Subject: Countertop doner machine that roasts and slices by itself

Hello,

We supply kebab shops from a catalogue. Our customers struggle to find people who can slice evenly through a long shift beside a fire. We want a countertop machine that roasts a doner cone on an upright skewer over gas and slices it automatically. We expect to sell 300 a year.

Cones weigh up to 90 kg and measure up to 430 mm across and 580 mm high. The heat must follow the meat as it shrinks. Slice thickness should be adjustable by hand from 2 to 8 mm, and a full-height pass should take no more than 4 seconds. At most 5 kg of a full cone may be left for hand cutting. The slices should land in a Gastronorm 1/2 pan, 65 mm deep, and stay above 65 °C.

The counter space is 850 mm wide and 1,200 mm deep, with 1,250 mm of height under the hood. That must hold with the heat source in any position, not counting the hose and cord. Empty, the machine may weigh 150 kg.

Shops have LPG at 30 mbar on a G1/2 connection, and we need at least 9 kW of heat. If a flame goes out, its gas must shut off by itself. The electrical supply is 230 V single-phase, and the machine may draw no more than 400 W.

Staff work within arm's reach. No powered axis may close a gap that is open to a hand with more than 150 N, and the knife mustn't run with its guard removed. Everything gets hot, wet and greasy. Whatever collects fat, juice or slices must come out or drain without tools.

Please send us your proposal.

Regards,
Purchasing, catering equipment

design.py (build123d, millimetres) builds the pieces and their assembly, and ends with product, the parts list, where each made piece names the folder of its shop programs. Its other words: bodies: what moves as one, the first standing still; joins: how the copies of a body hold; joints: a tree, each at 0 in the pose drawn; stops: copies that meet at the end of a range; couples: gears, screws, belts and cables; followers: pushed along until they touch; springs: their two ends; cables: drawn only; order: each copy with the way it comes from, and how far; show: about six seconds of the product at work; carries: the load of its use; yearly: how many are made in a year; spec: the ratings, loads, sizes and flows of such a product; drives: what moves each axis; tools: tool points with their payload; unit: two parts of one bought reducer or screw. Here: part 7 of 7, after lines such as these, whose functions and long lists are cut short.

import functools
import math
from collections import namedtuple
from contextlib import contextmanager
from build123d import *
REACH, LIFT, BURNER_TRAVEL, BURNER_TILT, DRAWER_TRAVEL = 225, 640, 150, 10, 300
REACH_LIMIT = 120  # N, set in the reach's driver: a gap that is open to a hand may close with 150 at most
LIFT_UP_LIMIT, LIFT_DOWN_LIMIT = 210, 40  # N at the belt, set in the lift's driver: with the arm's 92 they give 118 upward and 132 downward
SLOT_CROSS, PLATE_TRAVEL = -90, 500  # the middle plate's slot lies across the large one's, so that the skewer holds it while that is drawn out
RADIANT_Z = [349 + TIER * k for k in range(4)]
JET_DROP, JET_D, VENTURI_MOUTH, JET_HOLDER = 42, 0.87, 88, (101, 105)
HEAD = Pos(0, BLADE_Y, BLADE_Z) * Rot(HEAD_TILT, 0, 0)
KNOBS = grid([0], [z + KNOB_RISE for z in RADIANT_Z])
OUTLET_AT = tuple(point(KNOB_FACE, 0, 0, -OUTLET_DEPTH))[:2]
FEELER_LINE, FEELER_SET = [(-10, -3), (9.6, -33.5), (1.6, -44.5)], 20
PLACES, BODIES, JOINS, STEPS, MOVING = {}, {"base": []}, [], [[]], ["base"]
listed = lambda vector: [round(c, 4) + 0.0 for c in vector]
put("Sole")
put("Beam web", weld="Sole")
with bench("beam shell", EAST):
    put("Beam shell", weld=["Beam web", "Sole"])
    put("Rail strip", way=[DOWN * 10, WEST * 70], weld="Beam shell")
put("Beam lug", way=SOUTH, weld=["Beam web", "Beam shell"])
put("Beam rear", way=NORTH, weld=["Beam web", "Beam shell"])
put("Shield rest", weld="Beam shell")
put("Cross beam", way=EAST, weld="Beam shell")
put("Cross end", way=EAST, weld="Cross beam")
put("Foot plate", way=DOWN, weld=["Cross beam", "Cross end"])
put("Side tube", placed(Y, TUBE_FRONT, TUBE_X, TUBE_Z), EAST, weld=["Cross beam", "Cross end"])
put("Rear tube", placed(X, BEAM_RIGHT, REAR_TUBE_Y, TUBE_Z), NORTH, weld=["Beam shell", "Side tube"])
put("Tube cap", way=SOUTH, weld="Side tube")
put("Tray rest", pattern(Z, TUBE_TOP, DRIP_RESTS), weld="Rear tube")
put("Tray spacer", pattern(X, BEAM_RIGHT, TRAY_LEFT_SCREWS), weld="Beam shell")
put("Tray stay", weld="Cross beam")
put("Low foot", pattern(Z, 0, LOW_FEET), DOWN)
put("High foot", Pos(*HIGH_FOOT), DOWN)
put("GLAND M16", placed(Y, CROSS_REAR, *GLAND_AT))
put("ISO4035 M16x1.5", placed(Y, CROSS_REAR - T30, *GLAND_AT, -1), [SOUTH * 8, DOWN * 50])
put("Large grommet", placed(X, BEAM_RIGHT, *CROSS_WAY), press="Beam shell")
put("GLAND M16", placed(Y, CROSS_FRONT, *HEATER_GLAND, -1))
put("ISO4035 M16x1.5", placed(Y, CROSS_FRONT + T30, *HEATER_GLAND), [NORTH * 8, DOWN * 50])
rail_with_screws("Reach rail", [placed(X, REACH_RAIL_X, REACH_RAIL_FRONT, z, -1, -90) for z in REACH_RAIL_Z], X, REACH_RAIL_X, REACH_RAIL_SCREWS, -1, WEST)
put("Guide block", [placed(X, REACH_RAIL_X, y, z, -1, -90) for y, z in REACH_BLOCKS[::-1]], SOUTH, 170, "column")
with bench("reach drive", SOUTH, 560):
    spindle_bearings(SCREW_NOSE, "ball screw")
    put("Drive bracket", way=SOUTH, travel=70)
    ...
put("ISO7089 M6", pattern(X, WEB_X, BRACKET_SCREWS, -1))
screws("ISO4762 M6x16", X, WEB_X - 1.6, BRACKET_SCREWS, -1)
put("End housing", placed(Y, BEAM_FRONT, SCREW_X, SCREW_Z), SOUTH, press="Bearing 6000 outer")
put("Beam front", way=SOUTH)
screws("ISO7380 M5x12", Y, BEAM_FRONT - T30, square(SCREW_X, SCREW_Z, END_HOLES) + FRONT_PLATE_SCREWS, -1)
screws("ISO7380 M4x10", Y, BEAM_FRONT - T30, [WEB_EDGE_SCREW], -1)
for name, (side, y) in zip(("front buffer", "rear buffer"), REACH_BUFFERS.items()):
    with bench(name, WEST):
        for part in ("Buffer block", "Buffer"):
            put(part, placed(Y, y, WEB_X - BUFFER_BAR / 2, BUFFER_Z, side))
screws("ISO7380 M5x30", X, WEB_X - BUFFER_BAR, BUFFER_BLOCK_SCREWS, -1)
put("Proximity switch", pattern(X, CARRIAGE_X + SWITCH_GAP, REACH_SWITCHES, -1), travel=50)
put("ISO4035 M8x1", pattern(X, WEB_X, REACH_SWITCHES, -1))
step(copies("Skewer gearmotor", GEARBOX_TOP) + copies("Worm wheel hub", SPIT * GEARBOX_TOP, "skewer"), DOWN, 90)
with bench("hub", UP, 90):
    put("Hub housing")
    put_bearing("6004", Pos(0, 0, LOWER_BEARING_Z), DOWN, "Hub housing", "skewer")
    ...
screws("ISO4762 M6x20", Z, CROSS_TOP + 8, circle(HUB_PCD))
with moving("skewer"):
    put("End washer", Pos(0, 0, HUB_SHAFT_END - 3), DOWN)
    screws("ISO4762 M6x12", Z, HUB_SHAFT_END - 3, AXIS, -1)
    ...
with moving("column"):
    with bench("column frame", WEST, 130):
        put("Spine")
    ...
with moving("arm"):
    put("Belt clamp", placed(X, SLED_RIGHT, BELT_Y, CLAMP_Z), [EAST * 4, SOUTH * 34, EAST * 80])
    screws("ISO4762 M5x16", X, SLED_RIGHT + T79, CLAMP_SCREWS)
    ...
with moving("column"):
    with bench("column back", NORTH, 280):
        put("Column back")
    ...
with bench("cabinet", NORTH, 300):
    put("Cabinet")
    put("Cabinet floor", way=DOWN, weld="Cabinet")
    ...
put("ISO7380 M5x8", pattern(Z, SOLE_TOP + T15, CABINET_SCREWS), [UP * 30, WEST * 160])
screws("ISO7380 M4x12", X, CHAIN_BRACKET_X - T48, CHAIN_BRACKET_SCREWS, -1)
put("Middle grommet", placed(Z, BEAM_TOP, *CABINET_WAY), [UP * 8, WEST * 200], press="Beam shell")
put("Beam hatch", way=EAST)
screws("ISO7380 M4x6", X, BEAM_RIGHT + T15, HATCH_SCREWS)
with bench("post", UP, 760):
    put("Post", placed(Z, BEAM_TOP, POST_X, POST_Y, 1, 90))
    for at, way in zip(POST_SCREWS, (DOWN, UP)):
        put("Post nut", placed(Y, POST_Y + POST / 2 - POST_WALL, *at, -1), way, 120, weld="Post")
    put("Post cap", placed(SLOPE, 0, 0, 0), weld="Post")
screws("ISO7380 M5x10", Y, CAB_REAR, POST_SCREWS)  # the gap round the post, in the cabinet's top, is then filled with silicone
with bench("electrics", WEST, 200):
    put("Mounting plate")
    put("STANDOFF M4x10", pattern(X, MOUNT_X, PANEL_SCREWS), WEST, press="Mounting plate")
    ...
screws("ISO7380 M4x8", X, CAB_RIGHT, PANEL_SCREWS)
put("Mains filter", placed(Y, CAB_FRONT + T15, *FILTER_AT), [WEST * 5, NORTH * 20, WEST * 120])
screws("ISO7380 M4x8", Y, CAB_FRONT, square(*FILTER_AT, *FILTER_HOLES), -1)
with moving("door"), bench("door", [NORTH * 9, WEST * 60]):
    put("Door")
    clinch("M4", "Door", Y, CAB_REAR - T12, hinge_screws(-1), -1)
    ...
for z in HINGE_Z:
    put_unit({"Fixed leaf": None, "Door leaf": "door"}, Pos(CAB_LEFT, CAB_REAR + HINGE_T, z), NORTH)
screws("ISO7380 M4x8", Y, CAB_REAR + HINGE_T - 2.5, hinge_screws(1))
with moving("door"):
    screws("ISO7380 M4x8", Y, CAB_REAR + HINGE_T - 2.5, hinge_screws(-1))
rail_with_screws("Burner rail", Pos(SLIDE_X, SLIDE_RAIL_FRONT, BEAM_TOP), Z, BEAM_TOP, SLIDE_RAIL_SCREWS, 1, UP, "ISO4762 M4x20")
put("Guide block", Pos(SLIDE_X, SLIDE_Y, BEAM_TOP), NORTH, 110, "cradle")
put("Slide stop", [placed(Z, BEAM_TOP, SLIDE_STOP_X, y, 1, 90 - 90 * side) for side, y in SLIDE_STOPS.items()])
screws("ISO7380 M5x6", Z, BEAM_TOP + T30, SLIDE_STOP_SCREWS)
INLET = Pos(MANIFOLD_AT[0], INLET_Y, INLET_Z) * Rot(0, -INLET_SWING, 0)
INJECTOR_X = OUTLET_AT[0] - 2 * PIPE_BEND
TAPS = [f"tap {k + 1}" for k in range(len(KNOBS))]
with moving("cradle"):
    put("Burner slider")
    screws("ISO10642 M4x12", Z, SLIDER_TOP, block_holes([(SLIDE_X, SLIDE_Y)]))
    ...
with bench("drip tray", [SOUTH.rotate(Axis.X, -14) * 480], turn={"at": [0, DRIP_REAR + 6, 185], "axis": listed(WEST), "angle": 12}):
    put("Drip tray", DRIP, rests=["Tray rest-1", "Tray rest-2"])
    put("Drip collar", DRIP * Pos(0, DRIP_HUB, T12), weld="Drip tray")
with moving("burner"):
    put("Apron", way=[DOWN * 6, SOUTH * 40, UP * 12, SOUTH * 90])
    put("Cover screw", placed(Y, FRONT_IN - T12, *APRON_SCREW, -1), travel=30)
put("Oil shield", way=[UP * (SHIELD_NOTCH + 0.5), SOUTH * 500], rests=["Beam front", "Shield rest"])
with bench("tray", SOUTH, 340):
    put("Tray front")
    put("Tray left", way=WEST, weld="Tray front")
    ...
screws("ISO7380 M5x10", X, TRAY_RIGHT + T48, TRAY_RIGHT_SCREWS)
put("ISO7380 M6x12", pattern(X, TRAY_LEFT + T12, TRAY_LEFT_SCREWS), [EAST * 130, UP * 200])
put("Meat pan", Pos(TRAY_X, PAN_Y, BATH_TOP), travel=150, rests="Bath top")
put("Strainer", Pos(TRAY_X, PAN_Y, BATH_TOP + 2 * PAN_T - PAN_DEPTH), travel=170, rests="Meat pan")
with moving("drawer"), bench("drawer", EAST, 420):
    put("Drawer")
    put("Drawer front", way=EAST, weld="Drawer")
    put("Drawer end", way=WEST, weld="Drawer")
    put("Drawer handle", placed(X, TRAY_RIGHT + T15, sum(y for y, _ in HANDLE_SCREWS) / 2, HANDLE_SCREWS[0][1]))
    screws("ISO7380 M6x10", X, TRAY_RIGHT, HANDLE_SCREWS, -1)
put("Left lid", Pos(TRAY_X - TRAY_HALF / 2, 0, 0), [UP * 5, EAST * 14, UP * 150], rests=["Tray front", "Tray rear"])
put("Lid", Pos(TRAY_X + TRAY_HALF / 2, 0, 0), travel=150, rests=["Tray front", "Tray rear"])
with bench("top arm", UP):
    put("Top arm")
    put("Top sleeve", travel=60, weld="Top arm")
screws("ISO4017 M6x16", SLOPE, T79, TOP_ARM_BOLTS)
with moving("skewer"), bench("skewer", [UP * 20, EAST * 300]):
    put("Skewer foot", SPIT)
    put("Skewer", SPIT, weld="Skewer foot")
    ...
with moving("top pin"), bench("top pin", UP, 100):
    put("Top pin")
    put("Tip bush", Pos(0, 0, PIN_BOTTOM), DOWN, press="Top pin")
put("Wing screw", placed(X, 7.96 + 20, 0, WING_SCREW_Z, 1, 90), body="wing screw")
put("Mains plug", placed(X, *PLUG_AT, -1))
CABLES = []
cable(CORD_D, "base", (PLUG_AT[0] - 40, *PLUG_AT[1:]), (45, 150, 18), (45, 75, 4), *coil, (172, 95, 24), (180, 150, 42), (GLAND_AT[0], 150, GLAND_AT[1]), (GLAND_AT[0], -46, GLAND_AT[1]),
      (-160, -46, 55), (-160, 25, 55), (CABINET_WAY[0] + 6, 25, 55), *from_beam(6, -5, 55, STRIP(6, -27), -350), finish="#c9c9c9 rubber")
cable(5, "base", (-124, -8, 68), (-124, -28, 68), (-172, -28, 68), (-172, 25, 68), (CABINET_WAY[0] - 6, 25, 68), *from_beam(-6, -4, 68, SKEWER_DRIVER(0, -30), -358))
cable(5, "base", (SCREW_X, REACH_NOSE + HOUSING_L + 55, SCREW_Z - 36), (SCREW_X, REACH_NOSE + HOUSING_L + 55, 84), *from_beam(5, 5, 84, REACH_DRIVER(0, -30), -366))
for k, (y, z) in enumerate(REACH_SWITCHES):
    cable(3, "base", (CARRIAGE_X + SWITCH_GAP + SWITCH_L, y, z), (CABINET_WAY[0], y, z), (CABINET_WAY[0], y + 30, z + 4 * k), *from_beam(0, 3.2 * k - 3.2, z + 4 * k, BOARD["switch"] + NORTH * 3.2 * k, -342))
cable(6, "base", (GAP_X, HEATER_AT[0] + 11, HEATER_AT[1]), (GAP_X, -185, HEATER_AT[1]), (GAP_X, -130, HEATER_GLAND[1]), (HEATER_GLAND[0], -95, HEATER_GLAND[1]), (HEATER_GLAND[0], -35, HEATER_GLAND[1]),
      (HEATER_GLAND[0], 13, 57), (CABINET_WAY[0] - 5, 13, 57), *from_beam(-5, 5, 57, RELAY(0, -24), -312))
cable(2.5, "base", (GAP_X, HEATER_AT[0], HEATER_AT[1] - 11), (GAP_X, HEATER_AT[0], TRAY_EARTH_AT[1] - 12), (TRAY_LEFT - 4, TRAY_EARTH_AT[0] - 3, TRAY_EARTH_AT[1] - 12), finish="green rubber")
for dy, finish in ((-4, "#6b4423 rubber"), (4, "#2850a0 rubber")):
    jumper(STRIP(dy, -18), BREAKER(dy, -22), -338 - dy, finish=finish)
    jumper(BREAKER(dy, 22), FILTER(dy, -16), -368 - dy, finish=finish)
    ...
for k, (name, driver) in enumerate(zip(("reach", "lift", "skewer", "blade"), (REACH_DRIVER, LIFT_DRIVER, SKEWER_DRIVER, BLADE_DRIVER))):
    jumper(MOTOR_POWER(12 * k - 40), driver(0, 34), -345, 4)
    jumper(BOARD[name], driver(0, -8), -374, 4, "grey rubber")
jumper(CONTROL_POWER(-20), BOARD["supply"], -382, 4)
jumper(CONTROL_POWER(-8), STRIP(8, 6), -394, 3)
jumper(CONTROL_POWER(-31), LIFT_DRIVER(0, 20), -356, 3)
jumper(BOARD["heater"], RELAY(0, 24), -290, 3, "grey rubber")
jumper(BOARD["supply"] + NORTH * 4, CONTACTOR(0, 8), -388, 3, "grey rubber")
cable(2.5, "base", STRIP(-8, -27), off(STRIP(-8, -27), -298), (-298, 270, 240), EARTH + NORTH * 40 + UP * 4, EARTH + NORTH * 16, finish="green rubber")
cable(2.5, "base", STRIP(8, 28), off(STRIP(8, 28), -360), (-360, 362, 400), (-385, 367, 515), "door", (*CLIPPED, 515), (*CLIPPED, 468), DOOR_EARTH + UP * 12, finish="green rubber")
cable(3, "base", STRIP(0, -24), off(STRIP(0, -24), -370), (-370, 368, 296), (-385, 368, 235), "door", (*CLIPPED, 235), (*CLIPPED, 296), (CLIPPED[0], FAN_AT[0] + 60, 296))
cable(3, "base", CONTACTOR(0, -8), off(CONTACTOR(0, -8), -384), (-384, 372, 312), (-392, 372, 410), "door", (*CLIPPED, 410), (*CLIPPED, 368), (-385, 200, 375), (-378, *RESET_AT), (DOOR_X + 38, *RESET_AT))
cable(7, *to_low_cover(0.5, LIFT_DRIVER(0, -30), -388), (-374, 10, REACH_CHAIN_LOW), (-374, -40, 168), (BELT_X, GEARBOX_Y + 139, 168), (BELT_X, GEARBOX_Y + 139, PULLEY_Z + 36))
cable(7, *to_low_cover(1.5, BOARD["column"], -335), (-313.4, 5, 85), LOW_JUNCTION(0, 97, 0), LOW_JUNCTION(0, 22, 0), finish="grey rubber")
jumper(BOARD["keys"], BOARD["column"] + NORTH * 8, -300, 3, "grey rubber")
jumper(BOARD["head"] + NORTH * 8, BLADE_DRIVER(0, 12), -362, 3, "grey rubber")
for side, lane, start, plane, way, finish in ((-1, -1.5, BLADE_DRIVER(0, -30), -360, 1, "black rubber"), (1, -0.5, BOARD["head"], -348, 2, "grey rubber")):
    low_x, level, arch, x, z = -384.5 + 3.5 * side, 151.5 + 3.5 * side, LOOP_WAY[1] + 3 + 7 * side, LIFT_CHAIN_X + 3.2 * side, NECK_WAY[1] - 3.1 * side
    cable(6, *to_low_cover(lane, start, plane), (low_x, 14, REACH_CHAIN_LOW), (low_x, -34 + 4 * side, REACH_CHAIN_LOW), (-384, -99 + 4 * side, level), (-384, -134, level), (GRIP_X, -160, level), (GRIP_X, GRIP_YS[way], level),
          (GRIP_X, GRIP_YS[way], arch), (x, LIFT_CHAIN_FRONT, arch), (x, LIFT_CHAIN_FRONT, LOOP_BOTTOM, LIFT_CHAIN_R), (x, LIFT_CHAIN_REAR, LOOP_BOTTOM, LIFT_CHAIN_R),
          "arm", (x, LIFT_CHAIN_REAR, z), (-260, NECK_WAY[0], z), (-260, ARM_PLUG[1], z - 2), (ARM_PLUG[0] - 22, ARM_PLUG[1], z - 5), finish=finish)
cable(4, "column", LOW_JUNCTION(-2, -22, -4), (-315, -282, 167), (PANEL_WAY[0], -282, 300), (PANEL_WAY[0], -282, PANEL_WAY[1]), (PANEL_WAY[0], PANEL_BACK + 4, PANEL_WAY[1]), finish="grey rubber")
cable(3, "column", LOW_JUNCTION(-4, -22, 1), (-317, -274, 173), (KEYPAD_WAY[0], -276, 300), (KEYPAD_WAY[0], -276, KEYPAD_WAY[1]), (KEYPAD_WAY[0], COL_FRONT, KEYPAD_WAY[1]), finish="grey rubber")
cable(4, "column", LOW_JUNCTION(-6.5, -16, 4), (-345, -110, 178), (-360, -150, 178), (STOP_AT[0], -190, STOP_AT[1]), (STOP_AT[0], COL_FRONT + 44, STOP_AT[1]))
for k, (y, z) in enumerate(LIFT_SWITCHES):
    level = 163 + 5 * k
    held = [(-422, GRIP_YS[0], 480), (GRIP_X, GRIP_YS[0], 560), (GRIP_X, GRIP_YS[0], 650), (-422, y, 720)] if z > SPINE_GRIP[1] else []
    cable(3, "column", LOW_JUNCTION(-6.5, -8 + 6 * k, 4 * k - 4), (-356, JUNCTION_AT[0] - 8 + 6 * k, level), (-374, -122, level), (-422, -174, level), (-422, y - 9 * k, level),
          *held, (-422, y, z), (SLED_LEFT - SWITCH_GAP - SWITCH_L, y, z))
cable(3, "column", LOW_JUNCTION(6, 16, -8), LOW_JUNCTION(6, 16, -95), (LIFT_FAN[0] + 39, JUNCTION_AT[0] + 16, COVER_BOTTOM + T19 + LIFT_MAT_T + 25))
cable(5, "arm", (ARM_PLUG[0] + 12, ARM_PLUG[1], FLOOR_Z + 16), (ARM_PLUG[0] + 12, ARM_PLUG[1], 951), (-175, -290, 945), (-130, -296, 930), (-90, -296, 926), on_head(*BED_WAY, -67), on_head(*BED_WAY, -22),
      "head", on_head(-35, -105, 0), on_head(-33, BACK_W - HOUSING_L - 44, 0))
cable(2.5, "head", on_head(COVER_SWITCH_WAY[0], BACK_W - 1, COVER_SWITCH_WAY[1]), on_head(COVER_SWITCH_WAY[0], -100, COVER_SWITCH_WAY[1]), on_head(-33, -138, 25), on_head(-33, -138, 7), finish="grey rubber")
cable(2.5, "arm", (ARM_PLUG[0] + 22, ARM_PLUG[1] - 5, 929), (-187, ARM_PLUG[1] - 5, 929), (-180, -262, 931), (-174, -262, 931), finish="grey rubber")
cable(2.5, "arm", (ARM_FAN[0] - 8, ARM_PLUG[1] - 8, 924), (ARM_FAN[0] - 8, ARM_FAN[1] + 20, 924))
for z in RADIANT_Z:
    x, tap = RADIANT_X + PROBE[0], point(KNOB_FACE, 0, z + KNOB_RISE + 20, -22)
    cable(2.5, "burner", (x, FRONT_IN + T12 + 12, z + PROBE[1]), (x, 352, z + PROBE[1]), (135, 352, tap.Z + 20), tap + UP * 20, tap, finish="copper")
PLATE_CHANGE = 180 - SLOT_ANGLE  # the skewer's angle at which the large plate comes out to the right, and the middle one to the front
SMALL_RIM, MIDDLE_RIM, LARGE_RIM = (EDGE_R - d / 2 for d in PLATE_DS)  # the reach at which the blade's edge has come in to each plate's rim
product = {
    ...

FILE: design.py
    # Supply rails
    #   230 V 2 A: plug, cord, terminal strip, 30 mA residual-current breaker, filter, and back to the strip; from there to the 24 V supply and the contactor.
    #   Behind the contactor: the motor supply, and the heater relay (bath heater, 250 W; the board switches it off while the blade runs, so that the machine stays under 400 W).
    #   Earth: from the cord to the strip's earth bar, which serves the supplies, the studs of cabinet and door, and through the heater's cord its sheath and the tray's stud.
    #   48 V 7.3 A: motor supply; to the four drivers.
    #   24 V 2.2 A: control supply; main board, touch panel, three fans, five switches, lift brake, contactor coil.
    #   5 V 0.3 A: regulator on the main board; processor, feeler sensor, keypad ladder, driver inputs, heater relay input.
    # Loads and inputs
    #   Reach motor and encoder, 2 A: stepper driver 1, reach cable. Home and end switch: two board inputs, their own leads.
    #   Lift motor, encoder and brake, 4 A: the lift driver and its brake output, which has its own 24 V lead; lift cable.
    #   Skewer motor and encoder, 3 A: stepper driver 2, skewer cable.
    #   Blade motor, 6 A peak: blade driver, motor cable (4 x 0.5), arm junction. Its Hall sensors (to the blade driver), feeler sensor, cover switch and arm fan (to the board): head cable (8 x 0.14).
    #   Each driver reports its alarm to the board, the blade's its speed too and the lift's its torque limit; on an alarm or a slow blade the board stops all axes.
    #   Touch panel (RS-485), keypad (six lines and a common), lift switches, lift fan: main board, signal cable, junction in the low cover.
    #   Stop button, signal cable: one contact opens the contactor's coil circuit, which cuts the 48 V rail and the heater, and the lift brake falls in; the reset button latches it again.
    #   Its second contact goes to gates on the board, which disable the steppers and brake the blade without the processor; the cover switch brakes the blade likewise.
    #   Cabinet fan: a 24 V way of the terminal strip, door lead. Thermocouples: each holds its own tap open, without a supply.
    # Lift, signal, motor and head cable are chain cables for a bend of four diameters; the reach chain bends them at 5.4 or more, the lift chain at 4.7.
    # A cable of several cores is drawn as one, and ends on the terminal row of its unit
    "cables": CABLES,
    "drives": [
        # The gaps that reach and lift close are open to a hand. The reach's driver limits its push; the lift's has one limit upward and another downward.
        # When the lift reaches its downward limit, the board brakes the blade and backs the arm off by 50.
        # Arm, feeler and splash shield hang under the blade and go down outside the plates; the reach is held while the feeler is below the meat, and backs off before the arm rises.
        # The head never cuts over a slotted plate. At LARGE_RIM and MIDDLE_RIM the board parks it at the top, stops the blade, turns the skewer to PLATE_CHANGE and asks for that plate to be drawn out.
        # The next stroke, and the first after a start, goes down its last 130 at 20 mm/s; if the limit signal finds a plate still there, the board asks again.
        # Only past SMALL_RIM is the stroke shortened: it ends with the feeler 5 above the small plate.
        {"joint": "reach", "by": ["Reach motor-1", "Reach motor shaft-1"], "rated": REACH_LIMIT, "peak": REACH_LIMIT, "speed": 100},
        {"joint": "lift", "by": ["Lift gearmotor-1", "Lift output shaft-1"], "rated": LIFT_UP_LIMIT, "peak": LIFT_UP_LIMIT, "speed": 200, "brake": True},  # the gearmotor could give 300
        {"joint": "blade", "by": ["Blade motor-1", "Blade motor shaft-1"], "rated": 0.32, "peak": 0.9, "speed": 18000},
        {"joint": "skewer", "by": ["Skewer gearmotor-1", "Worm wheel hub-1"], "rated": 18, "peak": 25, "speed": 60},
    ],
    # The tool carries nothing. The meat presses on it with up to 20 N, and drags at its rim with 3 N (0.21 N m); this stands as a weight at its centre
    "tools": [{"on": "Blade-1", "at": listed(HEAD.position), "payload_kg": 2}],
    "carries": [{"on": ["Small plate-1"], "newtons": 900}],
    "order": STEPS[0],
    "show": [
        {"move": {"reach": LARGE_RIM, "feeler": FEELER_SET, "blade": 720}, "seconds": 0.3},
        {"move": {"lift": -LIFT, "blade": 3240}, "seconds": 1.3, "steady": True},
        {"move": {"reach": 0, "feeler": 0, "blade": 3600}, "seconds": 0.2},
        {"move": {"lift": 0, "skewer": PLATE_CHANGE, "blade": 5040}, "seconds": 0.8},
        {"move": {"large plate": PLATE_TRAVEL}, "seconds": 0.4},
        {"move": {"reach": MIDDLE_RIM, "feeler": FEELER_SET, "blade": 5760}, "seconds": 0.4},
        {"move": {"lift": -LIFT, "blade": 8280}, "seconds": 1.3, "steady": True},
        {"move": {"reach": LARGE_RIM, "feeler": 0, "blade": 9000}, "seconds": 0.3},
        {"move": {"lift": 0, "blade": 10440}, "seconds": 0.8},
        {"move": {"middle plate": PLATE_TRAVEL}, "seconds": 0.4},
        {"move": {"reach": SMALL_RIM, "feeler": FEELER_SET, "blade": 11520}, "seconds": 0.5},
        {"move": {"lift": -LIFT, "blade": 14040}, "seconds": 1.3, "steady": True},
    ],
    "spec": {
        "grams": 131000, "size": [720, None, 1090], "volts": 230, "watts": 400, "mates": [["Inlet elbow-1", "G1/2"]],
        # Working temperatures are estimated means; the strip of the cabinet that the radiants light comes to about 85
        "hot": {"Bath heater-1": 95, "Heater ring-1": 85, **{f"Radiant plaque-{k + 1}": 800 for k in range(len(RADIANT_Z))},
                "Burner front-1": 250, "Burner top-1": 150, "Burner left-1": 90, "Burner right-1": 90, "Burner back-1": 90, "Burner floor-1": 80,
                "Burner bracket-1": 60, "Burner leg-1": 60, "Burner slider-1": 50, "Burner rail-1": 45, "Cabinet-1": 55},
        "flows": [{"of": "gas", "bar": 0.03, "in": listed((INLET * Pos(0, 13, -30)).position), "out": listed((INJECTOR_X - 18, OUTLET_AT[1], KNOBS[0][1] - JET_DROP)),
                   "open": dict.fromkeys(TAPS, 0), "shut": dict.fromkeys(TAPS, -90), "bore": 3}],
    },
}
